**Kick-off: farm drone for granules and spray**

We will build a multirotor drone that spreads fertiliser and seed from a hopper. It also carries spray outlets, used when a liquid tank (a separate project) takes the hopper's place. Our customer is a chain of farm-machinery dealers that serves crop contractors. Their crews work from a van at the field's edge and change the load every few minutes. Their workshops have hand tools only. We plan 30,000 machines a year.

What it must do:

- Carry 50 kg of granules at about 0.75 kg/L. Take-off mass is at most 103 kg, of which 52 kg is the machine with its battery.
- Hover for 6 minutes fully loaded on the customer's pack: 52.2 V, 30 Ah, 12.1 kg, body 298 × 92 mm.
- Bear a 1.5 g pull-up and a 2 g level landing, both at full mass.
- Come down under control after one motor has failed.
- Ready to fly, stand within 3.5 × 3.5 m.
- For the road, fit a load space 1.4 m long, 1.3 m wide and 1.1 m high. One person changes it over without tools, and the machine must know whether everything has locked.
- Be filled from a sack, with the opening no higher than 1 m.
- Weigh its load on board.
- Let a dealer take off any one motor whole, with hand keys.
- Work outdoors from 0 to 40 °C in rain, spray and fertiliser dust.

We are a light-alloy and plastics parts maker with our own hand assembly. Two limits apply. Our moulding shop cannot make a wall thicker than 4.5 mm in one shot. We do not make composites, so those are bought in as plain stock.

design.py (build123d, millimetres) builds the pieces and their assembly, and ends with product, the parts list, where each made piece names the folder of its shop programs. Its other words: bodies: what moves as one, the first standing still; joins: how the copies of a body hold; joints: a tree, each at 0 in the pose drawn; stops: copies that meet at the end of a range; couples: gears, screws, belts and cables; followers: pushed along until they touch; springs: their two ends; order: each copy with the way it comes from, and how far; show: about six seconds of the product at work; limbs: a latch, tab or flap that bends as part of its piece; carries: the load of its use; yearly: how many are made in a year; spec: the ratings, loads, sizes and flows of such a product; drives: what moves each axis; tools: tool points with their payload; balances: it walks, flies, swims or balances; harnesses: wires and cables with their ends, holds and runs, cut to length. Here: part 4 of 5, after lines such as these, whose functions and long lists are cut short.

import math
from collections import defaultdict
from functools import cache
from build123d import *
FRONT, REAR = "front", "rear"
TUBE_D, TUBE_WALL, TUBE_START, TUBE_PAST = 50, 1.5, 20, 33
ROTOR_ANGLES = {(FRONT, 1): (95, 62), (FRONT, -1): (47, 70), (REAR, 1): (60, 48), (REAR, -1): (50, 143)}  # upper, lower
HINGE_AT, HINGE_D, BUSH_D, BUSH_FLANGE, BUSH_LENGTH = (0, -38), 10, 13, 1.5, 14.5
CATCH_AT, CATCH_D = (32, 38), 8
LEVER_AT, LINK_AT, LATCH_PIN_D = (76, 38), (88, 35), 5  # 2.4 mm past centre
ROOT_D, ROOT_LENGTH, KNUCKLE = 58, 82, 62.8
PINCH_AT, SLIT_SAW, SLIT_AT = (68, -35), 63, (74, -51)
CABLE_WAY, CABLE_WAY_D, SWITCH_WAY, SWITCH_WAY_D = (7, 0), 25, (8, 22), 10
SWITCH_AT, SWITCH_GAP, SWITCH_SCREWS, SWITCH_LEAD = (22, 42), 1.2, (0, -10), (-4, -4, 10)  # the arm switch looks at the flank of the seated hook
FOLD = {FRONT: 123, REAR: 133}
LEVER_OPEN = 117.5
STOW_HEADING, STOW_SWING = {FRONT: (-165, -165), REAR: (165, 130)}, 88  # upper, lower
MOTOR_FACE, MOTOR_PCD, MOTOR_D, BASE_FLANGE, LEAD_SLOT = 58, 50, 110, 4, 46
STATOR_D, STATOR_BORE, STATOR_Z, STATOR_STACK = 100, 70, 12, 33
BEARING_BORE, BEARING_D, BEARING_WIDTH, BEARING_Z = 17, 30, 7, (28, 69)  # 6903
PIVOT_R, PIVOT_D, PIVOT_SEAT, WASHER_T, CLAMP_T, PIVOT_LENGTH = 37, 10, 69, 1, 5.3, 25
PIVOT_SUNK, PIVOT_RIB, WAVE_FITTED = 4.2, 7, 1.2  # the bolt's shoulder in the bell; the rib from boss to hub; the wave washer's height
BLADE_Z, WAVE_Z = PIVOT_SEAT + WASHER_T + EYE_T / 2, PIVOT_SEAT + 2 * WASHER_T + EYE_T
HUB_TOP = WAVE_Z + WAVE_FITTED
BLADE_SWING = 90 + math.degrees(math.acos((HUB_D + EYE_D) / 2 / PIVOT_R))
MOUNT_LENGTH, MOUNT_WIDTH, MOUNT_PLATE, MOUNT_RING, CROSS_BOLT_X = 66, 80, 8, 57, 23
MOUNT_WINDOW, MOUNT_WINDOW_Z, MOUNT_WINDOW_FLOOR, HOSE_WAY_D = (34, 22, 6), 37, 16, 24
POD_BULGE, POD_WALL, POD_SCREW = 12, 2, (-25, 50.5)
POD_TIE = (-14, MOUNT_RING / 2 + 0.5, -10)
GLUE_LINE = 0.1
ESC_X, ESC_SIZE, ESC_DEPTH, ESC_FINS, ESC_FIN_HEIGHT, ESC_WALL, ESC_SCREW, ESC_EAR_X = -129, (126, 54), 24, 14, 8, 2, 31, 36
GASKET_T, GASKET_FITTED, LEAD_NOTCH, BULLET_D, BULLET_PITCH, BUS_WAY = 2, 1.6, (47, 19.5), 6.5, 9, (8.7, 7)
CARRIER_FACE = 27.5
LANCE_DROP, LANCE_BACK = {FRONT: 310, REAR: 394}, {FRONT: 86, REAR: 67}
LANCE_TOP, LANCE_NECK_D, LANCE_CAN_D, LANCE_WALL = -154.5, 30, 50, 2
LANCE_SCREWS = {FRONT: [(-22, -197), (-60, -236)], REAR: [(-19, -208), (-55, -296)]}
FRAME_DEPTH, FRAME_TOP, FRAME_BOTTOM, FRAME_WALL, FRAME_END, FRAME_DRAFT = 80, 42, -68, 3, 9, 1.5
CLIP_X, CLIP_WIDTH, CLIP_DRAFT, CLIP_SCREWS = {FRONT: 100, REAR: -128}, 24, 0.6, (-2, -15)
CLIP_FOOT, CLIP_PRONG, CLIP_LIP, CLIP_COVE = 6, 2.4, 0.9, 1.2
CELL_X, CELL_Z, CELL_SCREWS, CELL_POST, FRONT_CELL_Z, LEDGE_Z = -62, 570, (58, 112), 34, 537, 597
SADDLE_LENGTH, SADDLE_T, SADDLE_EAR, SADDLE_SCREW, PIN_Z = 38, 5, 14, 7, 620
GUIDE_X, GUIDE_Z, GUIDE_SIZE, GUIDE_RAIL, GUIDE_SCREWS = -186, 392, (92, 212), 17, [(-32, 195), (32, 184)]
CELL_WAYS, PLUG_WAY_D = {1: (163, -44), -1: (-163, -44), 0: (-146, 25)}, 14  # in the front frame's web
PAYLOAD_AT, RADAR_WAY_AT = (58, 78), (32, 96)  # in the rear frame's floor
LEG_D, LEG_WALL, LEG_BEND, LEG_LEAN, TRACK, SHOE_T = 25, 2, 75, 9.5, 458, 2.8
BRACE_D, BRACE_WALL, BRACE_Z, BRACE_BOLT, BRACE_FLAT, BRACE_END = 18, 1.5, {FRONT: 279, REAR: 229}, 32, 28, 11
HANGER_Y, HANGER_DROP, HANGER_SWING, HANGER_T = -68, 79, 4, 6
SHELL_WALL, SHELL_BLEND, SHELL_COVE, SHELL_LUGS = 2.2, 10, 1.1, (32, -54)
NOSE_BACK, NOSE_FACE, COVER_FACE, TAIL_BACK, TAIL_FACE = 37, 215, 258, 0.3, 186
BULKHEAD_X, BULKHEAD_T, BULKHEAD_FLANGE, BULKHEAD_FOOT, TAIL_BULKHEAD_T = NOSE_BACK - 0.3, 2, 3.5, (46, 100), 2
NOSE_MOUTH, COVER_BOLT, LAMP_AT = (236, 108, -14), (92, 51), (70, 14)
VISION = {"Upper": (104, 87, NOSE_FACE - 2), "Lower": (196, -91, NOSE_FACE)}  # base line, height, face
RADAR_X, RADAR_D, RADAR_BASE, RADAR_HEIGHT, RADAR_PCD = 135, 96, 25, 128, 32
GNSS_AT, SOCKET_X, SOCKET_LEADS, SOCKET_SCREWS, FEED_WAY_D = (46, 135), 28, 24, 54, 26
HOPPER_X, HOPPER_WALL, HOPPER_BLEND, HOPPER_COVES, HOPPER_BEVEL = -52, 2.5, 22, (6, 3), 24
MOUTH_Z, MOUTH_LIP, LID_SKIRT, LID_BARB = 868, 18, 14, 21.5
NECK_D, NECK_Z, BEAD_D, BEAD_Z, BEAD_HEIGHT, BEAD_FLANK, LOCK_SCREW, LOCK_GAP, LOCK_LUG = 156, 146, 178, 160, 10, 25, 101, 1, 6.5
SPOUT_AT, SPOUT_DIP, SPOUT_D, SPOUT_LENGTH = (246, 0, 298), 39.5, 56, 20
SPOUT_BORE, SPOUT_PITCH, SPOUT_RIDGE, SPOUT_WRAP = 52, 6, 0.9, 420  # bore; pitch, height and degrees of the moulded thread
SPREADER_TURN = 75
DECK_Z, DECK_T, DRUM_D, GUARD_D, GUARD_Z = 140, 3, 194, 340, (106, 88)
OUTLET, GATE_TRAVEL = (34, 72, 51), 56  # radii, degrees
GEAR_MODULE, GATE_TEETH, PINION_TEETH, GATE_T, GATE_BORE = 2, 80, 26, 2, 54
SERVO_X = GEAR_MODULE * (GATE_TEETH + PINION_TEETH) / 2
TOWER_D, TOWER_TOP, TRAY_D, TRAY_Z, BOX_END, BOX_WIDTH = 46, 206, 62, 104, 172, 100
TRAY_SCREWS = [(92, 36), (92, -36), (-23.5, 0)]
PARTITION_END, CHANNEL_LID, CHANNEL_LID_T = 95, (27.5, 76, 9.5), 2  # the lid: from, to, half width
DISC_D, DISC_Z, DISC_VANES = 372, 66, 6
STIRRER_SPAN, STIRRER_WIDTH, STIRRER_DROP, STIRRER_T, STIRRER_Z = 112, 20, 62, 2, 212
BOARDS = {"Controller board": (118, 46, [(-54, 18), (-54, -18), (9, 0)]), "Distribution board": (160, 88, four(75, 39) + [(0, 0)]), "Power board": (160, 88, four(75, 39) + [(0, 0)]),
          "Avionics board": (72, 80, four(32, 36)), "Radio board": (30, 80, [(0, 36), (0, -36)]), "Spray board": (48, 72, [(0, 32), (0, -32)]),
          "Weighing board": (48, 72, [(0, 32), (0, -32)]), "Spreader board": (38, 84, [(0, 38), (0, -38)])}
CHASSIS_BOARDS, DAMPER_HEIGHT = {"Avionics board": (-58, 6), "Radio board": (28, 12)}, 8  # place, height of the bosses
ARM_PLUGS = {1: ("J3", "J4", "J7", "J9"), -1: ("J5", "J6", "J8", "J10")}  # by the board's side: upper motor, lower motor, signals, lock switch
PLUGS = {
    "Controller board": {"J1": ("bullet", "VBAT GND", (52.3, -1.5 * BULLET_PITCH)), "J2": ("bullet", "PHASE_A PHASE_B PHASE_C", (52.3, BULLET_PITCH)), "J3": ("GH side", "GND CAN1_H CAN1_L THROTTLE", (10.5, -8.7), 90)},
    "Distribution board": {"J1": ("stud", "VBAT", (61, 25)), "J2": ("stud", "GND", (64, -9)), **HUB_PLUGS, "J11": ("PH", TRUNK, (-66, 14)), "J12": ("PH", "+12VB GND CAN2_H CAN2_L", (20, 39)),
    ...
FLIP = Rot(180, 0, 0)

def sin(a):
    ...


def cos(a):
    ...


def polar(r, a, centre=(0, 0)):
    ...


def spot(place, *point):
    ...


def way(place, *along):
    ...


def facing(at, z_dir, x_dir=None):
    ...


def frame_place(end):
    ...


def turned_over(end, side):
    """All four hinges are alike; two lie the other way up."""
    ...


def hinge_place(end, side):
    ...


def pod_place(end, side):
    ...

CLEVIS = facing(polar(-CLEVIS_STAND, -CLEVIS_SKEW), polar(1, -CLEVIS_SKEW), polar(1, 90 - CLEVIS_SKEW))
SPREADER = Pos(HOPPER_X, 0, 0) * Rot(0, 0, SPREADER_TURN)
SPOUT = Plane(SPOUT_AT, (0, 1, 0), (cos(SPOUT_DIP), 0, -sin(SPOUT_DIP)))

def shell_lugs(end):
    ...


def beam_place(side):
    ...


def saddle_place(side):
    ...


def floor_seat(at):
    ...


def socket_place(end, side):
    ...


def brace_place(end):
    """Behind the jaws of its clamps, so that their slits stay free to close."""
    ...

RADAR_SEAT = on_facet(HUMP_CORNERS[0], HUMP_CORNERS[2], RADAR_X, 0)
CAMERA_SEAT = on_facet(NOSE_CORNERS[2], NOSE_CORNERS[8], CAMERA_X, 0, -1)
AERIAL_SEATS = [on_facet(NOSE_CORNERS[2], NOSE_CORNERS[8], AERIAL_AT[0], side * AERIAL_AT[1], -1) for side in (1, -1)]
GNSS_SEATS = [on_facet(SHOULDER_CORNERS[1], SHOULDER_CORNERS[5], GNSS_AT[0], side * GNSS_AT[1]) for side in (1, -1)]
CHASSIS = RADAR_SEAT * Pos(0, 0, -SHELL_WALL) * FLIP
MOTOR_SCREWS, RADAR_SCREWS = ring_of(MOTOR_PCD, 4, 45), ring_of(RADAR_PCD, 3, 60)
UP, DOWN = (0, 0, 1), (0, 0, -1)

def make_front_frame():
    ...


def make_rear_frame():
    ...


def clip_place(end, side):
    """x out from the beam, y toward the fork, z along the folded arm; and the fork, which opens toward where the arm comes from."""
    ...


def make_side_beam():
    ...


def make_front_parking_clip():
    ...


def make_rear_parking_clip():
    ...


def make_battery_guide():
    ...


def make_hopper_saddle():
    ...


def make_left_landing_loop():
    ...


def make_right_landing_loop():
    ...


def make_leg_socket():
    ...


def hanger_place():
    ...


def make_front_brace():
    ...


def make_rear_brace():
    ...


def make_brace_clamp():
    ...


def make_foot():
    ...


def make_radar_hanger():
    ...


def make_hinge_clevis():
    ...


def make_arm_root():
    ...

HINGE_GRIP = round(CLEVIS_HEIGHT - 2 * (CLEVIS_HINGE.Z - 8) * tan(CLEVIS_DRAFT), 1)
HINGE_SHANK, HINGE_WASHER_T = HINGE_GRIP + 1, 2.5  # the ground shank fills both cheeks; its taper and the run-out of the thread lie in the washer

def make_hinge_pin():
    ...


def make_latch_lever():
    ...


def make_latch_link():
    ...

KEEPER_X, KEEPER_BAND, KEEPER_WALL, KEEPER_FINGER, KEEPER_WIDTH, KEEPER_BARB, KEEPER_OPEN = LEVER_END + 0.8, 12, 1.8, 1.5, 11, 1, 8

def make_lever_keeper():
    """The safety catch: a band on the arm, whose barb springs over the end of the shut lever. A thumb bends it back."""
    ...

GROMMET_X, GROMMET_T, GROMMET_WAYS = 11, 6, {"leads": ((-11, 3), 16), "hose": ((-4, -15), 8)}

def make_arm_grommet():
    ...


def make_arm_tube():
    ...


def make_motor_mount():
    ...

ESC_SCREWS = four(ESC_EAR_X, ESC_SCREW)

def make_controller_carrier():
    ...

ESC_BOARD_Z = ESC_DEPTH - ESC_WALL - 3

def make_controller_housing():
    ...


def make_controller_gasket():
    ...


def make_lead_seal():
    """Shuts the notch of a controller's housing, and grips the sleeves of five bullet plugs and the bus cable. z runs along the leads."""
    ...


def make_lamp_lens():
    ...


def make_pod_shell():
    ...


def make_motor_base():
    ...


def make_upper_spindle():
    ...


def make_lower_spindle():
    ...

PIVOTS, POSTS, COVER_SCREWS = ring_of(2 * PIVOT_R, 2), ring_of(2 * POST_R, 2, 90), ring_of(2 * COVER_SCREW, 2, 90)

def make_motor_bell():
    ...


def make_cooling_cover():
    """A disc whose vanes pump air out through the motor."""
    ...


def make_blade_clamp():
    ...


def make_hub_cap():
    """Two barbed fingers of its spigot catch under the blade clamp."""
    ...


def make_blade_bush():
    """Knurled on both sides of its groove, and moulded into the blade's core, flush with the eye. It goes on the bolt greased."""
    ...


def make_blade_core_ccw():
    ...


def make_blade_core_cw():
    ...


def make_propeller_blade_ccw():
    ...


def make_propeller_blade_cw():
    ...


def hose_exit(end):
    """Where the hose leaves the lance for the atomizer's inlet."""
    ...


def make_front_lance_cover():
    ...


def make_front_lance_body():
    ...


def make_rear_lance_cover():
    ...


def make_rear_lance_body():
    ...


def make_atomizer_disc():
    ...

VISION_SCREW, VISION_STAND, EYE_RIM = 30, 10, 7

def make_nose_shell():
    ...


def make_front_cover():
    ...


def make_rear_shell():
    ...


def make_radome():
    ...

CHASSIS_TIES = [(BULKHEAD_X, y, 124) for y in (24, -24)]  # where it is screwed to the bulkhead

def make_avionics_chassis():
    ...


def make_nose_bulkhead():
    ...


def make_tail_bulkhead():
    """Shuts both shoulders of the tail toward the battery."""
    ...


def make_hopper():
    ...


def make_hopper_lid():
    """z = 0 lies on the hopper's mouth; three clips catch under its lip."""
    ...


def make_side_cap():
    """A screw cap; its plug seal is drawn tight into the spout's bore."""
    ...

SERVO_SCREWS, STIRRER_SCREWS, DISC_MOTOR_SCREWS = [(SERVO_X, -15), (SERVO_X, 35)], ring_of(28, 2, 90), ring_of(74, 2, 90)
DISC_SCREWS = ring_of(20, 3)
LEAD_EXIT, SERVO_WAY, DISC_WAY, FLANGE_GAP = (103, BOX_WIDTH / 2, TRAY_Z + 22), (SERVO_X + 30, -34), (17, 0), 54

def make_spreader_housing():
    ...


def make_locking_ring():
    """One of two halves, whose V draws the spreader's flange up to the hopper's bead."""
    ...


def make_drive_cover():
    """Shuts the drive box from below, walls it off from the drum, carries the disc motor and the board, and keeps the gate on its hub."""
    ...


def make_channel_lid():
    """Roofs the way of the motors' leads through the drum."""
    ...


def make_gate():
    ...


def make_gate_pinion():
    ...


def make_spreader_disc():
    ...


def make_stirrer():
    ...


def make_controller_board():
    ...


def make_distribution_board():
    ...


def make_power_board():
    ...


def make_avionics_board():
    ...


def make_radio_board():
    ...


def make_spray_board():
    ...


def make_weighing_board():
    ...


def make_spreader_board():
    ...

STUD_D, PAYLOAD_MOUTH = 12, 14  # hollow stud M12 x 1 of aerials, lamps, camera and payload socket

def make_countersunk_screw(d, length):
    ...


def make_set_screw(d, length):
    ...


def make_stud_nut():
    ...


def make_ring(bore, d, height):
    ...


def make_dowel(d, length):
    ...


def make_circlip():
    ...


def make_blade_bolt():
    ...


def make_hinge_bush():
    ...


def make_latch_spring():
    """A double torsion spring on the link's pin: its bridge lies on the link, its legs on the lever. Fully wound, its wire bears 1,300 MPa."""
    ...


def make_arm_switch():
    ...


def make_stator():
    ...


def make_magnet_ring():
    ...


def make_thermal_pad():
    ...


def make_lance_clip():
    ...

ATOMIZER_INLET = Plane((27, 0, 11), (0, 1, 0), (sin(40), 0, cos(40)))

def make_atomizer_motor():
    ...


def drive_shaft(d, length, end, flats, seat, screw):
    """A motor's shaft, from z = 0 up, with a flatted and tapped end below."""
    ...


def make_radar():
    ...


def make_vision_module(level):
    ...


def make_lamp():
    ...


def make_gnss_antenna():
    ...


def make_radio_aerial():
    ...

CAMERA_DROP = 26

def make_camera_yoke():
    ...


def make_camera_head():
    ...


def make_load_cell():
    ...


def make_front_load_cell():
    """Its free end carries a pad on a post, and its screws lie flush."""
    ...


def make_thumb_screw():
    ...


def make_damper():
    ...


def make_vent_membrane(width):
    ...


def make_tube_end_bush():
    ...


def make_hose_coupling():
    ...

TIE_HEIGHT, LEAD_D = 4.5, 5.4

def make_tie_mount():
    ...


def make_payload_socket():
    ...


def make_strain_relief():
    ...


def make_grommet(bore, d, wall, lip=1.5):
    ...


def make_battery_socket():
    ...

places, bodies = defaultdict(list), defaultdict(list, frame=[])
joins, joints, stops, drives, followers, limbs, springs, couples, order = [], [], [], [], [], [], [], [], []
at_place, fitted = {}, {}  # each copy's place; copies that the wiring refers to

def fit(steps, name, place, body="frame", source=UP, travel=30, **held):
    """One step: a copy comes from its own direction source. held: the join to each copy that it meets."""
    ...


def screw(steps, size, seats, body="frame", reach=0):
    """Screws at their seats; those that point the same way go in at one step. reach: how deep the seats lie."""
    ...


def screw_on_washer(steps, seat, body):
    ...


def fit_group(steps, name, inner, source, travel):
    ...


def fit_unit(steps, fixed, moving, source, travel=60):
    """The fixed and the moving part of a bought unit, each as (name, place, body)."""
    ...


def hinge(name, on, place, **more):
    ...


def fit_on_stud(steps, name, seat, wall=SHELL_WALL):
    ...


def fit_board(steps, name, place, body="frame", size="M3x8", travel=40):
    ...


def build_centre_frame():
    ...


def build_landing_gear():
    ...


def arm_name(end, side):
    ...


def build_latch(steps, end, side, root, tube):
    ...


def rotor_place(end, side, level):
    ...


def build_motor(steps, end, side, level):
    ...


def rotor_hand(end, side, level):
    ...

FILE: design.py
def build_blades(steps, end, side, level):
    name, turning = f"{arm_name(end, side)} {level}", rotor_place(end, side, level)
    rotor, bell, hand = f"{name} rotor", fitted["bell", end, side, level], "CCW" if rotor_hand(end, side, level) > 0 else "CW"
    pivots = [turning * Rot(0, 0, angle) * Pos(PIVOT_R, 0) for angle in (0, 180)]
    for pivot, letter in zip(pivots, "AB"):
        body, place = f"{name} blade {letter}", pivot * Pos(0, 0, BLADE_Z) * (FLIP if level == "lower" else Location())
        washer = fit(steps, "Blade washer", pivot * Pos(0, 0, PIVOT_SEAT), rotor)
        shots = []
        core = fit(shots, f"Blade core {hand}", place, body, overmould=fit(shots, "Blade bush", place, body))
        piece = fit(shots, f"Propeller blade {hand}", place, body, overmould=core)
        fit_group(steps, body, shots, way(pivot, *UP), 30)
        fit(steps, "Blade washer", pivot * Pos(0, 0, WAVE_Z - WASHER_T), rotor)
        fit(steps, "Wave washer", pivot * Pos(0, 0, WAVE_Z), rotor)
        hinge(body, rotor, place, range=[-BLADE_SWING, BLADE_SWING], holds_by=[washer, piece])  # pressed by the wave washers
        stops.extend({"joint": body, "at": angle, "between": [piece, bell]} for angle in (-BLADE_SWING, BLADE_SWING))
    clamp = fit(steps, "Blade clamp", turning * Pos(0, 0, HUB_TOP), rotor, travel=50)
    for pivot in pivots:
        fit(steps, "Blade bolt", pivot * Pos(0, 0, PIVOT_SEAT - PIVOT_SUNK + PIVOT_LENGTH), rotor, travel=45)
    for x, y in POSTS:
        fit(steps, "Countersunk screw M5x16, thread lock", turning * Pos(x, y, HUB_TOP + CLAMP_T), rotor, travel=18)
    if level == "upper":
        fit(steps, "Hub cap", turning * Pos(0, 0, HUB_TOP + CLAMP_T), rotor, snap=clamp)


def controller_place(end, side, level):
    return pod_place(end, side) * (FLIP if level == "lower" else Location()) * facing((ESC_X, CARRIER_FACE + GASKET_FITTED, 0), (0, 1, 0), (1, 0, 0))


def build_controller(steps, end, side, level):
    name, place, inner = arm_name(end, side), controller_place(end, side, level), []
    arm = f"{name} arm"
    housing = fitted["housing", end, side, level] = fit(inner, "Controller housing", place, arm)
    fit(inner, "Lamp lens", place * facing((-ESC_SIZE[0] / 2 - GLUE_LINE, 0, 0), (-cos(1.5), 0, sin(1.5)), (sin(1.5), 0, cos(1.5))), arm, glue=housing)
    fit(inner, "Thermal pad", place * Pos(0, 0, ESC_BOARD_Z), arm, DOWN, glue=housing)  # only tacky; the board squeezes it
    fitted["controller", end, side, level] = fit_board(inner, "Controller board", place * Pos(0, 0, ESC_BOARD_Z) * FLIP, arm)
    fitted["seal", end, side, level] = fit(inner, "Lead seal", place * facing((ESC_SIZE[0] / 2, 0, 0), (1, 0, 0), (0, 1, 0)), arm, glue=housing)
    fit(steps, "Controller gasket", place * Pos(0, 0, -GASKET_FITTED), arm, glue=fitted["carrier", end, side])
    fit_group(steps, f"{name} {level} controller", inner, way(place, *UP), 30)
    screw(steps, "M4x8", [place * Pos(x, y, 4 - GASKET_FITTED) for x, y in ESC_SCREWS], arm)


def atomizer_place(end, side):
    return pod_place(end, side) * Pos(-LANCE_BACK[end], 0, -LANCE_DROP[end])


def build_lance(steps, end, side):
    name, pod, place, inner = arm_name(end, side), pod_place(end, side), atomizer_place(end, side), []
    arm, spinner = f"{name} arm", f"{name} atomizer"
    fitted["lance", end, side] = fit(steps, f"{end.title()} lance body", pod, arm, (0, -1, 0))
    unit = fitted["atomizer", end, side] = fit_unit(inner, ("Atomizer motor", place, arm), ("Atomizer shaft", place * Pos(0, 0, -3), spinner), way(place, *UP))
    fit(inner, "Atomizer disc", place, spinner, DOWN)
    screw_on_washer(inner, place * Pos(0, 0, -5) * FLIP, spinner)
    fit_group(steps, spinner, inner, way(pod, 0, 1, 0), 50)
    cover = fit(steps, f"{end.title()} lance cover", pod, arm, (0, 1, 0))
    fit(steps, "Lance clip", pod * Pos(0, 0, LANCE_TOP - 13), arm, clamp=[fitted["lance", end, side], cover])
    steps[-1] = {"put": steps[-1]["put"], "in_place": "opened"}
    screw(steps, "tapping", [pod * facing((x, 2.5, z), (0, 1, 0)) for x, z in LANCE_SCREWS[end]], arm)
    hinge(spinner, arm, place)
    drives.append({"joint": spinner, "by": unit, "rated": 0.05, "peak": 0.12, "speed": 84000})


def stowed(side):
    """Joint values at which the blades of one side are folded back along their arms."""
    pose = {}
    for end in (FRONT, REAR):
        for level, angle, heading in zip(("upper", "lower"), ROTOR_ANGLES[end, side], STOW_HEADING[end]):
            name = f"{arm_name(end, side)} {level}"
            pose |= {f"{name} blade A": -STOW_SWING, f"{name} blade B": STOW_SWING, f"{name} rotor": side * heading + 90 - angle}
    return pose


def spring_prongs(end, side, tube):
    """The prongs of a parking clip give way as the tube passes their lips."""
    clip, fork = fitted["clip", end, side], clip_place(end, side)[1]
    for letter, flank in zip("AB", (1, -1)):
        name, root = f"{arm_name(end, side)} prong {letter}", spot(fork, *polar((TUBE_D + CLIP_PRONG) / 2, flank * 99), 0)
        limbs.append({"name": name, "of": clip, "box": [root + (0, -10, -CLIP_WIDTH), root + (36, 10, CLIP_WIDTH)],
                      "at": spot(at_place[clip], *root), "axis": way(at_place[clip], 0, 0, flank), "range": [0, 3.8]})
        followers.append({"joint": name, "between": [name, tube], "toward": -1})


def build_arm(end, side):
    name, place, pod, steps = arm_name(end, side), hinge_place(end, side), pod_place(end, side), []
    arm, up = f"{name} arm", -1 if turned_over(end, side) else 1
    root = fit(steps, "Arm root", place, arm)
    for turn in (Location(), FLIP):
        fit(steps, "Hinge bush", place * Pos(*HINGE_AT) * turn * Pos(0, 0, KNUCKLE / 2), arm, press=root)
    stop = fit(steps, "Stop screw, thread lock", place * facing((CATCH_AT[0] + CATCH_D / 2 + 8, CATCH_AT[1], 0), (1, 0, 0)), arm, travel=10)
    fitted["grommet", end, side] = fit(steps, "Arm grommet", place * facing((GROMMET_X - up * GROMMET_T / 2, 0, 0), (up, 0, 0), (0, 1, 0)), arm, (0, 0, -up), glue=root)
    tube = fit(steps, "Arm tube", pod, arm, (1, 0, 0), 80, glue=root)
    screw(steps, "M5x16", [place * Pos(*PINCH_AT, 8)], arm)
    fitted["keeper", end, side] = fit(steps, "Lever keeper", place, arm, (1, 0, 0), 620, glue=tube)
    fitted["carrier", end, side] = fit(steps, "Controller carrier", pod * Pos(ESC_X, 0), arm, (1, 0, 0), 240, glue=tube)
    fitted["mount", end, side] = fit(steps, "Motor mount", pod, arm, (1, 0, 0), 80, glue=tube)
    fit(steps, "Hose bush", pod * Pos(0, 0, -MOUNT_RING / 2), arm, DOWN, 40, glue=fitted["mount", end, side])
    fit(steps, "Tube end bush", pod * facing((TUBE_PAST, 0, 0), (1, 0, 0)), arm, glue=tube)
    for level, turn in (("upper", Location()), ("lower", FLIP)):
        fitted["pod tie", end, side, level] = fit(steps, "Tie mount", pod * turn * facing(POD_TIE, (0, 1, 0), (-1, 0, 0)), arm, travel=8, glue=fitted["mount", end, side])
    bolt = pod * facing((CROSS_BOLT_X, 0, 0), (0, 1, 0))
    screw(steps, "M5x65", [bolt * Pos(0, 0, MOUNT_RING / 2 + 0.5)], arm)
    fitted["mount nut", end, side] = fit(steps, "Locknut M5", bolt * FLIP * Pos(0, 0, MOUNT_RING / 2 + 0.5), arm)
    for level in ("upper", "lower"):
        build_motor(steps, end, side, level)
        build_controller(steps, end, side, level)
    fit_group(order, arm, steps, way(place, 0, -1, 0), 120)
    order[-1]["path"] = [way(place, 0, -14, 0), way(place * CLEVIS, 0, 0, 90)]
    pin = place * Pos(*HINGE_AT) * (FLIP if turned_over(end, side) else Location())
    fit(order, "Hinge pin", pin * Pos(0, 0, HINGE_GRIP / 2), travel=100)
    fit(order, "Hinge washer", pin * FLIP * Pos(0, 0, HINGE_GRIP / 2), travel=20)
    fitted["nut", end, side] = fit(order, "Locknut M8", pin * FLIP * Pos(0, 0, HINGE_GRIP / 2 + HINGE_WASHER_T), travel=15)
    link = build_latch(order, end, side, root, tube)
    spring_prongs(end, side, tube)
    first = {f"{name} keeper": KEEPER_OPEN, f"{name} latch": LEVER_OPEN, **stowed(side)}
    if end == REAR:  # the front arm folds first
        first |= {f"{arm_name(FRONT, side)} keeper": KEEPER_OPEN, f"{arm_name(FRONT, side)} latch": LEVER_OPEN, f"{arm_name(FRONT, side)} arm": FOLD[FRONT]}
    catch = fitted["catch", end, side]
    hinge(arm, "frame", place * Pos(*HINGE_AT) * FLIP, range=[0, FOLD[end]], after=first, holds_by=[link, catch])
    stops.extend([{"joint": arm, "at": 0, "between": [stop, catch]}, {"joint": arm, "at": FOLD[end], "between": [tube, fitted["clip", end, side]]}])


def finish_arm(end, side):
    """What goes on once the leads are laid."""
    arm = f"{arm_name(end, side)} arm"
    for turn in (Location(), FLIP):
        place = pod_place(end, side) * turn
        fit(order, "Pod shell", place, arm, (0, 1, 0), 90)
        screw(order, "M4x10", [place * facing((POD_SCREW[0], MOUNT_WIDTH / 2 + 2.5, z), (0, 1, 0)) for z in (POD_SCREW[1], -POD_SCREW[1])], arm)
    for level in ("upper", "lower"):
        build_blades(order, end, side, level)
    build_lance(order, end, side)


def build_radar(steps, seat, **screws_way):
    """Screwed from behind, so that it comes off with its radome on."""
    radar = fit(steps, "Radar", seat)
    screw(steps, "M4x12", [seat * Pos(x, y, -HANGER_T) * FLIP for x, y in RADAR_SCREWS])
    steps[-1].update(screws_way)
    fit(steps, "Radome", seat * Pos(0, 0, RADAR_BASE), travel=95, glue=radar)
    return radar


def build_shells():
    nose, tail, steps = frame_place(FRONT), frame_place(REAR), []
    shell = fit(steps, "Nose shell", nose)
    bolts = [nose * facing((NOSE_FACE, side * COVER_BOLT[0], COVER_BOLT[1]), (1, 0, 0)) for side in (1, -1)]
    for bolt in bolts:
        fit(steps, "Insert M4", bolt, press=shell)  # knurled, and set in hot
    for level, (_, z, face) in VISION.items():
        place = nose * facing((face - VISION_STAND, 0, z), (1, 0, 0), (0, 1, 0))
        fit(steps, f"{level} stereo camera", place, source=DOWN, travel=190)
        screw(steps, "tapping", [place * Pos(x, 0, -2.5) * FLIP for x in (VISION_SCREW, -VISION_SCREW)])
    chassis = nose * CHASSIS
    inner = []
    fit(inner, "Avionics chassis", chassis)
    avionics, radio = (chassis * Pos(x, 0, z) for x, z in CHASSIS_BOARDS.values())
    for u, v in BOARDS["Avionics board"][2]:
        fit(inner, "Damper", avionics * Pos(u, v), travel=10)
    fit_board(inner, "Avionics board", avionics * Pos(0, 0, DAMPER_HEIGHT), size="M3x5")
    fit_board(inner, "Radio board", radio)
    fit_group(steps, "avionics", inner, way(chassis, *UP), 40)
    steps[-1]["path"] = [way(chassis, 0, 0, 40), (-190, 0, 0)]
    fitted["radar", FRONT] = build_radar(steps, nose * RADAR_SEAT, path=steps[-1]["path"])
    seat = nose * CAMERA_SEAT
    tilt = Pos(spot(seat, 0, 0, CAMERA_DROP))
    unit = fit_unit(steps, ("Camera yoke", seat, "frame"), ("Camera head", tilt, "camera tilt"), way(seat, *UP))
    fit(steps, "Stud nut", seat * Pos(0, 0, -SHELL_WALL) * FLIP, travel=10)
    hinge("camera tilt", "frame", tilt * Rot(-90, 0, 0), range=[0, 90])
    drives.append({"joint": "camera tilt", "by": unit, "rated": 0.03, "peak": 0.06, "speed": 90})
    for seat in AERIAL_SEATS:
        fit_on_stud(steps, "Radio aerial", nose * seat)
    fitted["nose"] = steps[-1]["put"][0]
    fit_group(order, "nose", steps, (1, 0, 0), 120)
    screw(order, "M4x10", [nose * facing((FRAME_DEPTH + 3, y, z), (1, 0, 0)) for y, z in shell_lugs(FRONT)])
    screw(order, "M4x10", [nose * facing((x - BULKHEAD_T, y, z), (-1, 0, 0)) for x, y, z in CHASSIS_TIES])
    steps = []
    cover = fit(steps, "Front cover", nose)
    fit(steps, "Inlet membrane", nose * facing((COVER_FACE - SHELL_WALL, 0, 14), (-1, 0, 0), (0, 1, 0)), travel=50, glue=cover)
    for side in (1, -1):
        fit_on_stud(steps, "Lamp", nose * facing((COVER_FACE, side * LAMP_AT[0], LAMP_AT[1]), (1, 0, 0), (0, 1, 0)))
    fit_group(order, "front cover", steps, (1, 0, 0), 40)
    screw(order, "M4x8", [bolt * Pos(0, 0, 2.5) for bolt in bolts])
    steps = []
    shell = fit(steps, "Rear shell", tail)
    fit(steps, "Outlet membrane", tail * facing((TAIL_FACE - SHELL_WALL, 0, -30), (-1, 0, 0), (0, 1, 0)), travel=190, glue=shell)
    for seat in GNSS_SEATS:
        fit_on_stud(steps, "GNSS antenna", tail * seat)
    fit_group(order, "tail", steps, (-1, 0, 0), 120)
    screw(order, "M4x10", [tail * facing((FRAME_DEPTH + 3, y, z), (1, 0, 0)) for y, z in shell_lugs(REAR)])


def build_spreader():
    steps, top = [], DECK_Z + DECK_T
    housing = fit(steps, "Spreader housing", SPREADER)
    fit(steps, "Strain relief", SPREADER * facing(LEAD_EXIT, (0, 1, 0)), snap=housing)
    fit(steps, "Servo grommet", SPREADER * Pos(*SERVO_WAY, top), travel=8, snap=housing)
    stirrer = SPREADER * Pos(0, 0, STIRRER_Z)
    unit = fit_unit(steps, ("Stirrer gear motor", SPREADER * Pos(0, 0, TOWER_TOP - 2.5), "frame"), ("Stirrer shaft", stirrer, "stirrer"), DOWN, 150)
    screw(steps, "M3x8", [SPREADER * Pos(x, y, TOWER_TOP) for x, y in STIRRER_SCREWS])
    fit(steps, "Stirrer", stirrer, "stirrer", travel=90)
    fit(steps, "Locknut M8", stirrer * Pos(0, 0, STIRRER_T), "stirrer")
    hinge("stirrer", "frame", stirrer)
    drives.append({"joint": "stirrer", "by": unit, "rated": 1.0, "peak": 3, "speed": 360})
    servo = SPREADER * Pos(SERVO_X, 0, top)
    gear = SPREADER * Pos(SERVO_X, 0, DECK_Z - 6.3)
    unit = fit_unit(steps, ("Gate servo", servo, "frame"), ("Gate servo shaft", gear * Pos(0, 0, 6), "gate pinion"), UP)
    screw(steps, "tapping", [SPREADER * Pos(x, y, top + 9.5) for x, y in SERVO_SCREWS], reach=25)
    gate = fit(steps, "Gate", SPREADER * Pos(0, 0, DECK_Z - GATE_T - 0.4), "gate", DOWN, 70)
    pinion = fit(steps, "Gate pinion", gear, "gate pinion", DOWN, 70)
    screw_on_washer(steps, gear * Pos(0, 0, 3) * FLIP, "gate pinion")
    hinge("gate", "frame", SPREADER * Pos(0, 0, DECK_Z), range=[0, GATE_TRAVEL])
    hinge("gate pinion", "frame", gear)
    couples.append({"follows": "gate pinion", "drive": "gate", "ratio": -GATE_TEETH / PINION_TEETH, "between": [pinion, gate]})
    drives.append({"joint": "gate", "by": unit, "rated": 1.1, "peak": 2.5, "speed": 130})
    inner, disc = [], SPREADER * Pos(0, 0, DISC_Z)
    cover, ears = fit(inner, "Drive cover", SPREADER), [SPREADER * Pos(x, y, TRAY_Z) * FLIP for x, y in DISC_MOTOR_SCREWS]
    for ear in ears:
        fit(inner, "Insert M4", ear, press=cover)  # knurled, and set in hot
    fit_board(inner, "Spreader board", SPREADER * Pos(BOX_END - 27, 0, TRAY_Z + 11), size="tapping")
    fit(inner, "Channel lid", SPREADER * Pos(0, 0, DECK_Z - GATE_T - 0.7 - CHANNEL_LID_T), glue=cover)
    fit_group(steps, "drive cover", inner, DOWN, 70)
    screw(steps, "tapping", [SPREADER * Pos(x, y, z - 2.5) * FLIP for (x, y), z in zip(TRAY_SCREWS, (DECK_Z - 8, DECK_Z - 8, DECK_Z - GATE_T - 0.6))], reach=60)
    unit = fit_unit(steps, ("Disc motor", SPREADER * Pos(0, 0, TRAY_Z), "frame"), ("Disc motor shaft", disc * Pos(0, 0, 9), "spreader disc"), DOWN)
    screw(steps, "M4x10", [ear * Pos(0, 0, 3) for ear in ears])
    fit(steps, "Spreader disc", disc, "spreader disc", DOWN)
    screw(steps, "M4x10", [disc * Pos(x, y, 5) * FLIP for x, y in DISC_SCREWS], "spreader disc")
    hinge("spreader disc", "frame", disc)
    drives.append({"joint": "spreader disc", "by": unit, "rated": 1.5, "peak": 4, "speed": 7800})
    fit_group(order, "spreader", steps, DOWN, 100)
    halves = [Pos(HOPPER_X, 0, BEAD_Z) * Rot(0, 0, SPREADER_TURN + angle) for angle in (0, 180)]
    for half in halves:
        fit(order, "Locking ring", half, source=(0, 1, 0), travel=95)
    for half in halves:
        bolt = half * facing((LOCK_SCREW, 0, (BEAD_HEIGHT - 2.5) / 2), (0, 1, 0))
        screw(order, "M5x25", [bolt * Pos(0, 0, LOCK_GAP + LOCK_LUG)])
        fit(order, "Locknut M5", bolt * FLIP * Pos(0, 0, LOCK_GAP + LOCK_LUG), travel=12)


def build_payload():
    place, steps = Pos(HOPPER_X, 0), []
    hopper = fit(steps, "Hopper", place, rests=[fitted["saddle", 1], fitted["saddle", -1], fitted["cell", 0]])
    cap = place * SPOUT.offset(SPOUT_LENGTH).location
    fit(steps, "Side cap", cap, travel=18, press=hopper)  # its moulded thread holds it, and only its plug seal is pressed
    steps[-1].update(lead=SPOUT_PITCH, at=cap.position)
    fit_group(order, "hopper", steps, UP, 620)
    for side in (1, -1):  # their ends stand free in the sockets of the hopper: they locate it and hold it down, on the weighed side of the cells
        fit(order, "Thumb screw", saddle_place(side) * facing((0, SADDLE_EAR + SADDLE_T + 1, PIN_Z - CELL_Z), (0, 1, 0)), travel=20)
    build_spreader()
    fit(order, "Hopper lid", Pos(HOPPER_X, 0, MOUTH_Z), travel=40, snap=hopper)
    fit(order, "Battery", Pos(GUIDE_X, 0, GUIDE_Z), travel=500, snap=[fitted["guide", side] for side in (1, -1)])


ARMS = [(end, side) for end in (FRONT, REAR) for side in (1, -1)]
build_centre_frame()
build_landing_gear()
fitted["radar", REAR] = build_radar(order, hanger_place())
for each in ARMS:
    build_arm(*each)
    finish_arm(*each)
build_shells()
build_payload()

# Its throttle comes twice by the arm's signal plug and a screened cable: on CAN1, at 500 kbit/s for the sake of the stubs, and on a pulse line of its own, which the hub's controller makes from CAN2.
# VBAT, 52.2 V, fused 100 A for each motor on its board: each controller, 40 A and 74 A at the motor's peak, by an XT90 plug of its own.
# Only the studs' VBAT lies before these fuses; that of each XT90 plug lies behind its fuse and is a net of its own, though it bears the same name.
# VSPRAY, 52.2 V, fused 3 A: each atomizer, 2.2 A, with pulse and tacho lines, by the arm's signal plug and a sealed M8 plug. VPAY, 52.2 V, fused 7 A: the spreader, with CAN2, by the payload socket.
# VFLIGHT, 12 V, 0.75 A: only the avionics, through diodes from two converters of 1 A each on the distribution board.
# +12V, 1 A, on both boards: arm switches, spray and weighing boards, each behind its own fuse (0.5 A in front); radar, GNSS and arm switches (0.7 A behind). +12VB, 1 A: front radar and lamps.
# +5V, 2 A, from the avionics board: cameras and radio. The spreader board feeds its disc motor (VPAY), stirrer (12 V, 3.5 A, by a bridge) and gate servo (7.4 V, 3.5 A).
# The spray tank with its pumps is changed for the hopper: the hoses end dry at shut couplings, and the spray board's pump, flow and valve sockets stay free.
ROTOR_AMPS, PHASE_AMPS, ATOMIZER_AMPS = 40, 55, 2.2
harnesses = []
POD_LENGTHS = [240, 45, 54, 57]
CUT_LENGTHS = {  # free lengths of each harness, in the order of its runs; left and right arms are alike
    "Front arm loom": [50, 50, 68, 335, 668, 385, *POD_LENGTHS * 2], "Front lock": [210], "Front hose": [67, 388, 1045],
    "Rear arm loom": [50, 50, 68, 345, 668, 410, *POD_LENGTHS * 2], "Rear lock": [205], "Rear hose": [265, 1118], "Pack data": [60], "Trunk": [830], "Spray bus": [60],
    "Weighing bus": [60], "Front load cell": [131], "Payload socket leads": [46], "Avionics feed": [155], "Front radar": [205], "Radio link": [75], "Upper stereo camera": [105],
    "Lower stereo camera": [250], "Pilot camera": [220], "Aerial": [200, 170], "Lamp": [54, 222], "GNSS": [54, 185], "Spreader lead": [45, 482], "Disc motor": [124], "Stirrer": [140],
    "Gate servo": [71, 39], "Front phases": [100], "Rear phases": [100], "Rear radar": [80, 62, 275, 135, 110, 125, 200], "Left load cell": [100, 145, 200, 100, 122],
    "Right load cell": [150, 100, 122], "Rear feed VBAT": [31], "Rear feed GND": [31], "Front feed VBAT": [850], "Front feed GND": [917]}
COLOURS = {"GND": "black", "_H": "yellow", "_L": "green", "_P": "white", "_N": "green", "_TX": "white", "_RX": "blue", "_DP": "green", "_DM": "white", "_PWM": "orange", "_TACH": "violet",
           "_A": "yellow", "_B": "blue", "_C": "brown", "_RETURN": "black", "VLOCK1": "red", "VLOCK2": "red", "LOCK1": "white", "LOCK2": "white", "THROTTLE": "orange"}


def colour(net):
    return next((shade for ending, shade in COLOURS.items() if net.endswith(ending)), "red")


def led(place, *points):
    return [spot(place, *point) for point in points]


def inside(end, *points, side=1):
    """Points in a cross frame's coordinates."""
    return led(frame_place(end), *((x, side * y, z) for x, y, z in points))


def plug(board, ref, **more):
    return {"board": board if "-" in board else f"{board} board-1", "ref": ref, **({"keyed": "a coloured sleeve and its length"} if "-" not in board else {}), **more}


def lug(board, ref, out):
    """An angled ring lug."""
    place = at_place[f"{board} board-1"]
    return plug(board, ref, by="ring M8", out=way(place, *out), row=way(place, *UP))


def nets_of(end):
    return PLUGS[end["board"].partition("-")[0]][end["ref"]][1].split()


def end_on(copy, by, at, out, row=(0, 1, 0), **more):
    place = at_place[copy]
    return {"on": copy, "by": by, "at": spot(place, *at), "out": way(place, *out), "row": way(place, *row), **more}


def hold(place, at, along, **how):
    return {**how, "at": spot(place, *at), "along": way(place, *along).normalized()}


def cores(nets, amps, first=1):
    return [[net, str(first + k), str(k + 1), colour(net), amps if colour(net) in ("red", "black") or net in ("STIR_A", "STIR_B") else 0.02] for k, net in enumerate(nets)]


def harness(name, after, ends, holds, runs, **content):
    """Each run is its ends, holds and points in turn, and its cover or dressing."""
    lengths, laid = iter(CUT_LENGTHS.get(" ".join(word for word in name.split() if word not in ("left", "right", "upper", "lower", "1", "2")), ())), []
    for stations, cover in runs:
        via = [item for station in stations[:-1] for item in ([station, next(lengths, 0)] if isinstance(station, str) else [station])] + stations[-1:]
        laid.append({"via": via, "dressed": True, "cover": "braid"} if cover == "dressed" else {"via": via, "cover": cover} if cover else via)
    harnesses.append({"name": name, "after": after, "ends": ends, "holds": holds, "runs": laid, **content})


def lead(name, after, start, stations, stop, kind, amps=0.1, d=None, cover=None, nets=None):
    """A cable of diameter d, or single wires, from pin to like pin; stations are points and holds."""
    holds = {f"hold {k}": station for k, station in enumerate(stations) if isinstance(station, dict)}
    nets = nets_of(start) if nets is None else nets
    if "board" in stop:
        nets = [a if a == b else f"{a}>{b}" for a, b in zip(nets, nets_of(stop))]
    pins = cores(nets, amps)
    if d:
        content = {"cables": [{"kind": kind, "d": d, "from": "a", "to": "b", **({"cores": pins} if pins else {})}]}
    else:
        content = {"wires": [[net, f"a.{k}", f"b.{k}", f"{kind} {shade}", load] for net, k, _, shade, load in pins]}
    harness(name, after, {"a": start, "b": stop}, holds, [(["a", *(f"hold {k}" if isinstance(station, dict) else station for k, station in enumerate(stations)), "b"], cover)], **content)


def grommet_hold(end, side, name):
    grommet = fitted["grommet", end, side]
    return hold(at_place[grommet], (*GROMMET_WAYS[name][0], GROMMET_T / 2), UP, by=grommet)


def tie(name, d, **more):
    """A tie round a lead of diameter d, on one of the tie mounts."""
    return hold(at_place[fitted[name]], (0, 0, TIE_HEIGHT + d / 2 + 0.1), (1, 0, 0), tie=fitted[name], **more)


def wire_arm(end, side):
    name, pod, hub = arm_name(end, side).capitalize(), pod_place(end, side), "Distribution" if end == FRONT else "Power"
    s = side if end == FRONT else -side
    upper, lower, signals, lock = ARM_PLUGS[s]
    laid, hung, atomizer = fitted["mount nut", end, side], fitted["nut", end, side], fitted["atomizer", end, side][0]
    can, top, rise = -LANCE_BACK[end], 98 - LANCE_DROP[end], 8 if end == FRONT else 34
    ends = {"upper feed": plug(hub, upper, after=hung), "lower feed": plug(hub, lower, after=hung), "signals": plug(hub, signals, after=hung, fitted_in_place=True),
            "atomizer": end_on(atomizer, "M8 4", (0, 0, 58), UP, (1, 0, 0), fitted_in_place=True)}  # IEC 61076-2-104, field-wireable: it goes on below the spindle
    holds = {"hub": hold(frame_place(end), (88, s * 34, -34), (1, s * 0.3, 0)), "grommet": grommet_hold(end, side, "leads"), "fork": hold(pod, (-75, 0, 6), (1, 0, 0), body=f"{arm_name(end, side)} arm")}
    way_out = led(hinge_place(end, side) * CLEVIS, (*CABLE_WAY, -8), (*CABLE_WAY, 8))
    runs = [([start, "hub"], None) for start in ("upper feed", "lower feed", "signals")]
    runs += [(["hub", *inside(end, (122, 75, -26), (105, 122, -12), (62, 152, 0), side=s), *way_out, "grommet"], "braid"), (["grommet", "fork"], "braid"),
             (["fork", *led(pod, (-22, 3, -3), (-2, 5, -24), (0, 4.2, -56), (0, 4.2, -180), (-8, 7, -214) if end == FRONT else (0, 7, -220), (can + 24, 0, top + rise), (can + 2, 0, top)), "atomizer"], None)]
    wires, cables = [], [{"kind": "4x0.2 twisted pair cable", "d": 3.8, "from": "signals", "to": "atomizer", "cores": cores(nets_of(ends["signals"])[:4], ATOMIZER_AMPS)}]
    for level, turn, first in (("upper", Location(), 5), ("lower", FLIP, 9)):
        place, board, seal = pod * turn, fitted["controller", end, side, level], fitted["seal", end, side, level]
        bullets = {"by": "bullet", "out": way(pod, 1, 0, 0), "mm2": 10, "amps": 100, "after": f"@{arm_name(end, side)} {level} controller"}  # 5.5 mm, with solder cups
        ends |= {f"{level} supply": plug(board, "J1", **bullets), f"{level} bus": plug(board, "J3", fitted_in_place=True)}
        holds |= {f"{level} tie": tie(("pod tie", end, side, level), 10), f"{level} seal": hold(at_place[seal], (*BUS_WAY, 0), UP, by=seal)}
        runs += [(["fork", *led(place, (23, 9, 11), (48, 17, 8), (56, 36, 2), (38, 53, -6), (12, 44, -10)), f"{level} tie"], None), ([f"{level} tie", f"{level} supply"], None),
                 ([f"{level} tie", f"{level} seal", f"{level} bus"], None)]
        wires += [[net, f"{level} feed.{3 - k}", f"{level} supply.{k}", f"AWG10 silicone {colour(net)}", ROTOR_AMPS] for k, net in enumerate(("VBAT", "GND"), 1)]
        *bus, pulse = nets_of(ends["signals"])[first - 1:first + 3]
        cables.append({"kind": "4x0.08 screened twisted pair cable", "d": 3, "from": "signals", "to": f"{level} bus", "cores": cores([*bus, pulse + ">THROTTLE"], 0.02, first)})
        lead(f"{name} {level} phases", fitted["stator", end, side, level], plug(board, "J2", **bullets), led(place, (-30, 45, 13), (-5, 47, 36)),
             end_on(fitted["stator", end, side, level], "lead", (0, LEAD_SLOT - 0.5, STATOR_Z - 5), DOWN, (1, 0, 0), pitch=6.5), "AWG8 silicone", PHASE_AMPS)
    harness(f"{name} arm loom", laid, ends, holds, runs, wires=wires, cables=cables)
    up = -1 if turned_over(end, side) else 1
    lead(f"{name} lock", fitted["frame"], plug(hub, lock, fitted_in_place=True),
         [*inside(end, (40, 76, 25), (43, 120, 26), side=s), *led(hinge_place(end, side) * CLEVIS, *((SWITCH_WAY[0] + w, up * SWITCH_WAY[1], z) for w, z in ((0, -10), (0, 12), (14, 28))))],
         end_on(fitted["switch", end, side], "lead", (up * SWITCH_LEAD[0], *SWITCH_LEAD[1:]), (-up, 0, 0)), "3x0.14 cable", 0.02, 3)
    sag = [tie(("hose tie", side), 8), (90, side * 184, 484), (160, side * 204, 478)] if end == FRONT else [(-151, side * 198, 538), (-200, side * 212, 585)]
    inlet, mouth = ATOMIZER_INLET.offset(14), hose_exit(end).location
    lead(f"{name} hose", laid, end_on(fitted["coupling", side], "fitting", (-22 * s, -25, 11), (-s, 0, 0), after=hung),
         [*sag, *inside(end, (-10, 218, -14), (22, 230, -14), side=s), grommet_hold(end, side, "hose"),
          *led(pod, (-400, 0, -17), (-70, 0, -10), (-28, -1, -10), (-5, -2, -26), (0, -2.2, -56), (0, -2.2, -180)), *led(pod * mouth, (0, 0, -24), (0, 0, 6)), spot(at_place[atomizer] * inlet.location, 0, 0, 10)],
         end_on(atomizer, "fitting", inlet.origin, inlet.z_dir), "white PU hose", d=8, nets=[])


def wire_frame():
    after, socket = fitted["frame"], "Battery socket-1"
    for ref, s, drop, across in (("J1", -1, 6, [(34, -40, 8), (36, -70, -8)]), ("J2", 1, -6, [(42, 22, 10), (48, -5, 2), (50, -50, -6)])):
        net = nets_of(plug("Power", ref))[0]
        lead(f"Rear feed {net}", after, lug("Power", ref, (-0.2 * s, 0.9, 0.4)), [], end_on(socket, "lead", (0, s * (SOCKET_LEADS - 5.5), 0), DOWN), "35 mm2 silicone", 130)
        lead(f"Front feed {net}", after, lug("Distribution", ref, (0.6, 0, 0.8)),
             [*inside(FRONT, (44, 105, 1.4 * drop), (34, 145, drop), (18, 163, drop)), *led(beam_place(1), (240, 0, drop), (0, 0, drop), (-240, 0, drop), (-266, 0, drop)), *inside(REAR, (35, -150, drop - 23), (36, -110, drop - 20), *across[::-1])],
             end_on(socket, "lead", (0, s * (SOCKET_LEADS + 5.5), 0), DOWN), "35 mm2 silicone", 126, cover="dressed")
    lead("Pack data", after, plug("Power", "J16"), inside(REAR, (31, 0, 6)), end_on(socket, "lead", (0, 0, 0), DOWN), "AWG26", 0.02, cover="twisted")
    lead("Trunk", after, plug("Distribution", "J11"), [*inside(FRONT, (42, -90, 8), (34, -148, 8)), *led(beam_place(-1), (240, 0, 0), (-240, 0, 0)), *inside(REAR, (28, 150, -28), (40, 90, -27))],
         plug("Power", "J11"), "5x0.14 twisted pair cable", 0.02, 4)
    for s, board, ref in ((1, "Spray", "J14"), (-1, "Weighing", "J15")):
        lead(f"{board} bus", after, plug("Distribution", ref), inside(FRONT, (38, 83, -43), side=s), plug(board, "J1"), "AWG26", 0.2, cover="twisted")
    for side, ref, z in ((0, "J2", -5), (-1, "J3", -15), (1, "J4", -25)):
        cell, (y, height) = fitted["cell", side], CELL_WAYS[side]
        if side:
            root = end_on(cell, "lead", (CELL_SCREWS[1] - 12, -11, 0), (0, -1, 0), (1, 0, 0))
            stations = [*inside(FRONT, (14, y, height), (-6, y, height)), tie(("web tie", side), 3), tie(("cell tie", side), 3), (66, side * 180, 500), (42, side * 188, 520)]
        else:
            root, stations = end_on(cell, "lead", (CELL_SCREWS[1] + 8, -7, 0), (1, 0, 0)), inside(FRONT, (20, y - 2, height), (1, y, height), (-9, y + 16, height))
        indoors = {0: inside(FRONT, (44, -138, 14)), -1: inside(FRONT, (44, -146, -28)),
                   1: [*inside(FRONT, (50, -120, -42)), *(tie(("floor tie", FRONT, s), 3) for s in (-1, 1)), *inside(FRONT, (50, 125, -56), (34, 160, -46))]}[side]
        lead(f"{['Front', 'Left', 'Right'][side]} load cell", after, plug("Weighing", ref), indoors + stations, root, "4x0.08 screened cable", 0.01, 3)
    lead("Payload socket leads", after, plug("Power", "J15"), [], end_on("Payload socket-1", "lead", (0, 0, -10), DOWN, pitch=2.4), "0.75 mm2 silicone", 5)


def wire_shells():
    stud, nose = ((0, 0, -10), DOWN), {"after": "@nose"}
    after = fitted["nose"]
    lead("Avionics feed", after, plug("Distribution", "J13", **nose), inside(FRONT, (70, 0, 24), (102, 0, 50)), plug("Avionics", "J1"), "AWG26", 0.75, cover="twisted")
    lead("Front radar", after, plug("Distribution", "J12", **nose), inside(FRONT, (80, 18, 26), (130, 6, 60)), end_on(fitted["radar", FRONT], "lead", (0, 0, 0), DOWN), "4x0.14 twisted pair cable", 0.42, 3.6)
    lead("Radio link", after, plug("Avionics", "J4"), inside(FRONT, (129, 26, 84)), plug("Radio", "J1"), "AWG26", 0.9, cover="twisted")
    for level, ref, points in (("Upper", "J2", [(116, -18, 86), (160, -10, 86)]), ("Lower", "J3", [(98, -34, 70), (160, -20, 10), (170, -10, -70)])):
        lead(f"{level} stereo camera", after, plug("Avionics", ref), inside(FRONT, *points), end_on(f"{level} stereo camera-1", "JST GH 4", (-10, 0, -12), DOWN, (1, 0, 0)), "AWG28", 0.3, cover="twisted")
    lead("Pilot camera", after, plug("Radio", "J2"), inside(FRONT, (152, -22, 60), (141, 0, -20)), end_on("Camera yoke-1", "lead", *stud), "4x0.08 screened cable", 0.4, 3)
    for k, (s, aerial, lamp, gnss) in enumerate(((1, "J4", "J16", "J13"), (-1, "J3", "J17", "J14")), 1):
        tape = hold(frame_place(FRONT), (NOSE_FACE - SHELL_WALL - 0.7, s * 126, -14), UP, by="tape", on="Nose shell-1")
        lead(f"Aerial {k}", after, plug("Radio", aerial, exit=(1, 0, 0)), [*inside(FRONT, (184, 24, 109), (182, 50, 100), (180, 80, 66), (198, 112, 36), side=s), tape, *inside(FRONT, (186, 116, -62), (120, 100, -72), side=s)],
             end_on(f"Radio aerial-{k}", "lead", *stud), "coax", d=1.2, nets=[])
        lead(f"Lamp {k}", fitted["frame"], plug("Distribution", lamp), [tie(("ceiling tie", FRONT, s), 1.9), *inside(FRONT, (130, 50, 44), (200, 64, 26), side=s)], end_on(f"Lamp-{k}", "JST PH 2", *stud), "AWG26", 0.25, cover="twisted")
        lead(f"GNSS {k}", fitted["frame"], plug("Power", gnss), [tie(("ceiling tie", REAR, s), 2.3), *inside(REAR, (106, 76, 36), (98, 122, 54), (62, 134, 60), side=s)], end_on(f"GNSS antenna-{k}", "JST GH 4", *stud), "AWG26", cover="twisted")
    leg, brace = socket_place(REAR, 1), Pos(brace_place(REAR).position)
    lead("Rear radar", fitted["radar", REAR], plug("Power", "J12"),
         [*inside(REAR, (44, 68, -46), (61, 54, -58)), *(tie(("floor tie", REAR, s), 3.6) for s in (1, -1)), *inside(REAR, (74, -80, -52), (50, -100, -44)),
          *led(floor_seat(RADAR_WAY_AT), (0, 0, -6), (0, 0, 14)), *(hold(leg, (0, LEG_D / 2 + 2, z), UP, tie=fitted["loop", 1]) for z in (120, 250)),
          *(hold(brace, (0, y, BRACE_D / 2 + 2), (0, 1, 0), tie="Rear brace-1") for y in (100, -20)), *led(brace, (0, -56, 12), (-8, -86, 10), (-17, -106, -22), (-14, -98, -64))],
         end_on(fitted["radar", REAR], "lead", (0, 0, 0), DOWN), "4x0.14 twisted pair cable", 0.42, 3.6)


def wire_spreader():
    relief = "Strain relief-1"
    lead("Spreader lead", "Spreader board-1", plug("Spreader", "J1"),
         [hold(at_place[relief], (0, 0, 8), UP, by=relief, after="@drive cover"), (-139, 135, 146), (-178, 135, 173), (-203, 135, 215), (-208, 130, 270), (-226, 114, 335), (-280, 86, 420)],
         end_on("Payload socket-1", "M12 power 4", (0, 0, PAYLOAD_MOUTH), UP, after="@spreader", fitted_in_place=True), "4x0.5 twisted pair cable", 5, LEAD_D)
    lead("Disc motor", "Spreader board-1", plug("Spreader", "J2", fitted_in_place=True), led(SPREADER, (75, 2, 113), (34, 0, 114)),
         end_on("Disc motor-1", "lead", (*DISC_WAY, 0), UP, pitch=2.2), "AWG20 silicone", 4.6)
    lead("Stirrer", "Gate pinion-1", plug("Spreader", "J3"), led(SPREADER, (75, -3, 121), (30, 0, 125)), end_on("Stirrer gear motor-1", "lead", (8, 0, -60), DOWN), "AWG26 silicone", 0.8, cover="sleeve")
    lead("Gate servo", "Gate pinion-1", plug("Spreader", "J4", fitted_in_place=True),
         [*led(SPREADER, (110, -31, 120), (128, -37, 125)), hold(SPREADER, (*SERVO_WAY, DECK_Z + DECK_T / 2), UP, by="Servo grommet-1"), spot(SPREADER, 131, -28, 157)],
         end_on("Gate servo-1", "lead", (20, -10, 18), (0, -1, 0), (1, 0, 0)), "AWG26 silicone", 0.9, cover="twisted")


for each in ARMS:
    wire_arm(*each)
wire_frame()
wire_shells()
wire_spreader()


# ---------------------------------------------------------------- the product
def copies(name, piece):
    return [place * piece for place in places[name]]


if __name__ == "__main__":
    assembly = Compound(children=[
        *copies("Front frame", make_front_frame()),  # Front frame
        *copies("Rear frame", make_rear_frame()),  # Rear frame
        *copies("Side beam", make_side_beam()),  # Side beam
        *copies("Front parking clip", make_front_parking_clip()),  # Front parking clip
        *copies("Rear parking clip", make_rear_parking_clip()),  # Rear parking clip
        *copies("Battery guide", make_battery_guide()),  # Battery guide
        *copies("Left landing loop", make_left_landing_loop()),  # Left landing loop
        *copies("Right landing loop", make_right_landing_loop()),  # Right landing loop
        *copies("Leg socket", make_leg_socket()),  # Leg socket
        *copies("Front brace", make_front_brace()),  # Front brace
        *copies("Rear brace", make_rear_brace()),  # Rear brace
        *copies("Brace clamp", make_brace_clamp()),  # Brace clamp
        *copies("Foot", make_foot()),  # Foot
        *copies("Radar hanger", make_radar_hanger()),  # Radar hanger
        *copies("Hinge clevis", make_hinge_clevis()),  # Hinge clevis
        *copies("Arm root", make_arm_root()),  # Arm root
        *copies("Hinge pin", make_hinge_pin()),  # Hinge pin
        *copies("Latch lever", make_latch_lever()),  # Latch lever
        *copies("Latch link", make_latch_link()),  # Latch link
        *copies("Arm grommet", make_arm_grommet()),  # Arm grommet
        *copies("Arm tube", make_arm_tube()),  # Arm tube
        *copies("Motor mount", make_motor_mount()),  # Motor mount
        *copies("Controller carrier", make_controller_carrier()),  # Controller carrier
        *copies("Controller housing", make_controller_housing()),  # Controller housing
        *copies("Lamp lens", make_lamp_lens()),  # Lamp lens
        *copies("Pod shell", make_pod_shell()),  # Pod shell
        *copies("Motor base", make_motor_base()),  # Motor base
        *copies("Upper spindle", make_upper_spindle()),  # Upper spindle
        *copies("Lower spindle", make_lower_spindle()),  # Lower spindle
        *copies("Motor bell", make_motor_bell()),  # Motor bell
        *copies("Cooling cover", make_cooling_cover()),  # Cooling cover
        *copies("Blade clamp", make_blade_clamp()),  # Blade clamp
        *copies("Hub cap", make_hub_cap()),  # Hub cap
        *copies("Blade bush", make_blade_bush()),  # Blade bush
        *copies("Blade core CCW", make_blade_core_ccw()),  # Blade core CCW
        *copies("Blade core CW", make_blade_core_cw()),  # Blade core CW
        *copies("Propeller blade CCW", make_propeller_blade_ccw()),  # Propeller blade CCW
        *copies("Propeller blade CW", make_propeller_blade_cw()),  # Propeller blade CW
        *copies("Front lance body", make_front_lance_body()),  # Front lance body
        *copies("Front lance cover", make_front_lance_cover()),  # Front lance cover
        *copies("Rear lance body", make_rear_lance_body()),  # Rear lance body
        *copies("Rear lance cover", make_rear_lance_cover()),  # Rear lance cover
        *copies("Atomizer disc", make_atomizer_disc()),  # Atomizer disc
        *copies("Nose shell", make_nose_shell()),  # Nose shell
        *copies("Front cover", make_front_cover()),  # Front cover
        *copies("Rear shell", make_rear_shell()),  # Rear shell
        *copies("Radome", make_radome()),  # Radome
        *copies("Avionics chassis", make_avionics_chassis()),  # Avionics chassis
        *copies("Hopper", make_hopper()),  # Hopper
        *copies("Hopper lid", make_hopper_lid()),  # Hopper lid
        *copies("Side cap", make_side_cap()),  # Side cap
        *copies("Spreader housing", make_spreader_housing()),  # Spreader housing
        *copies("Locking ring", make_locking_ring()),  # Locking ring
        *copies("Drive cover", make_drive_cover()),  # Drive cover
        *copies("Gate", make_gate()),  # Gate
        *copies("Gate pinion", make_gate_pinion()),  # Gate pinion
        *copies("Stirrer", make_stirrer()),  # Stirrer
        *copies("Spreader disc", make_spreader_disc()),  # Spreader disc
        *copies("Hopper saddle", make_hopper_saddle()),  # Hopper saddle
        *copies("Lever keeper", make_lever_keeper()),  # Lever keeper
        *copies("Controller gasket", make_controller_gasket()),  # Controller gasket
        *copies("Lead seal", make_lead_seal()),  # Lead seal
        *copies("Nose bulkhead", make_nose_bulkhead()),  # Nose bulkhead
        *copies("Tail bulkhead", make_tail_bulkhead()),  # Tail bulkhead
        *copies("Channel lid", make_channel_lid()),  # Channel lid
        *copies("Controller board", make_controller_board()),  # Controller board
        *copies("Distribution board", make_distribution_board()),  # Distribution board
        *copies("Power board", make_power_board()),  # Power board
        *copies("Avionics board", make_avionics_board()),  # Avionics board
        *copies("Radio board", make_radio_board()),  # Radio board
        *copies("Spray board", make_spray_board()),  # Spray board
        *copies("Weighing board", make_weighing_board()),  # Weighing board
        *copies("Spreader board", make_spreader_board()),  # Spreader board
        *copies("Motor stator", make_stator()),  # Motor stator
        *copies("Motor magnet ring", make_magnet_ring()),  # Motor magnet ring
        *copies("Motor bearing", make_ring(BEARING_BORE, BEARING_D, BEARING_WIDTH)),  # Motor bearing
        *copies("Circlip", make_circlip()),  # Circlip
        *copies("Blade washer", make_ring(PIVOT_D + 0.2, 25, WASHER_T)),  # Blade washer
        *copies("Wave washer", make_ring(10.5, 24, WAVE_FITTED)),  # Wave washer
        *copies("Blade bolt", make_blade_bolt()),  # Blade bolt
        *copies("Countersunk screw M5x16, thread lock", make_countersunk_screw(5, 16)),  # Countersunk screw M5x16, thread lock
        *copies("Hinge bush", make_hinge_bush()),  # Hinge bush
        *copies("Catch pin", make_dowel(CATCH_D, 80)),  # Catch pin
        *copies("Latch pin", make_dowel(LATCH_PIN_D, 40)),  # Latch pin
        *copies("Stop screw, thread lock", make_set_screw(6, 8)),  # Stop screw, thread lock
        *copies("Latch spring", make_latch_spring()),  # Latch spring
        *copies("Arm switch", make_arm_switch()),  # Arm switch
        *copies("Thermal pad", make_thermal_pad()),  # Thermal pad
        *copies("Lance clip", make_lance_clip()),  # Lance clip
        *copies("Washer M4", make_ring(4.3, 9, 0.8)),  # Washer M4
        *copies("Atomizer motor", make_atomizer_motor()),  # Atomizer motor
        *copies("Atomizer shaft", drive_shaft(8, 32.9, 6, 5, 1.8, 4)),  # Atomizer shaft
        *copies("Radar", make_radar()),  # Radar
        *copies("Upper stereo camera", make_vision_module("Upper")),  # Upper stereo camera
        *copies("Lower stereo camera", make_vision_module("Lower")),  # Lower stereo camera
        *copies("Camera yoke", make_camera_yoke()),  # Camera yoke
        *copies("Camera head", make_camera_head()),  # Camera head
        *copies("Lamp", make_lamp()),  # Lamp
        *copies("GNSS antenna", make_gnss_antenna()),  # GNSS antenna
        *copies("Radio aerial", make_radio_aerial()),  # Radio aerial
        *copies("Stud nut", make_stud_nut()),  # Stud nut
        *copies("Load cell", make_load_cell()),  # Load cell
        *copies("Hose coupling", make_hose_coupling()),  # Hose coupling
        *copies("Tie mount", make_tie_mount()),  # Tie mount
        *copies("Payload socket", make_payload_socket()),  # Payload socket
        *copies("Strain relief", make_strain_relief()),  # Strain relief
        *copies("Frame grommet", make_grommet(PLUG_WAY_D - 3, PLUG_WAY_D, FRAME_WALL)),  # Frame grommet
        *copies("Loom bush", make_ring(CABLE_WAY_D - 2, CABLE_WAY_D - 0.1, 16)),  # Loom bush
        *copies("Hose bush", make_ring(HOSE_WAY_D - 2, HOSE_WAY_D - 0.1, 6)),  # Hose bush
        *copies("Front load cell", make_front_load_cell()),  # Front load cell
        *copies("Thumb screw", make_thumb_screw()),  # Thumb screw
        *copies("Damper", make_damper()),  # Damper
        *copies("Inlet membrane", make_vent_membrane(66)),  # Inlet membrane
        *copies("Outlet membrane", make_vent_membrane(98)),  # Outlet membrane
        *copies("Hinge washer", make_ring(HINGE_D + 0.05, 18, HINGE_WASHER_T)),  # Hinge washer
        *copies("Tube end bush", make_tube_end_bush()),  # Tube end bush
        *copies("Lead bush", make_ring(SWITCH_WAY_D - 2, SWITCH_WAY_D - 0.1, 20)),  # Lead bush
        *copies("Feed bush", make_ring(FEED_WAY_D - 2, FEED_WAY_D - 0.1, 4)),  # Feed bush
        *copies("Servo grommet", make_grommet(3.2, 10.8, DECK_T, 0.4)),  # Servo grommet
        *copies("Battery socket", make_battery_socket()),  # Battery socket
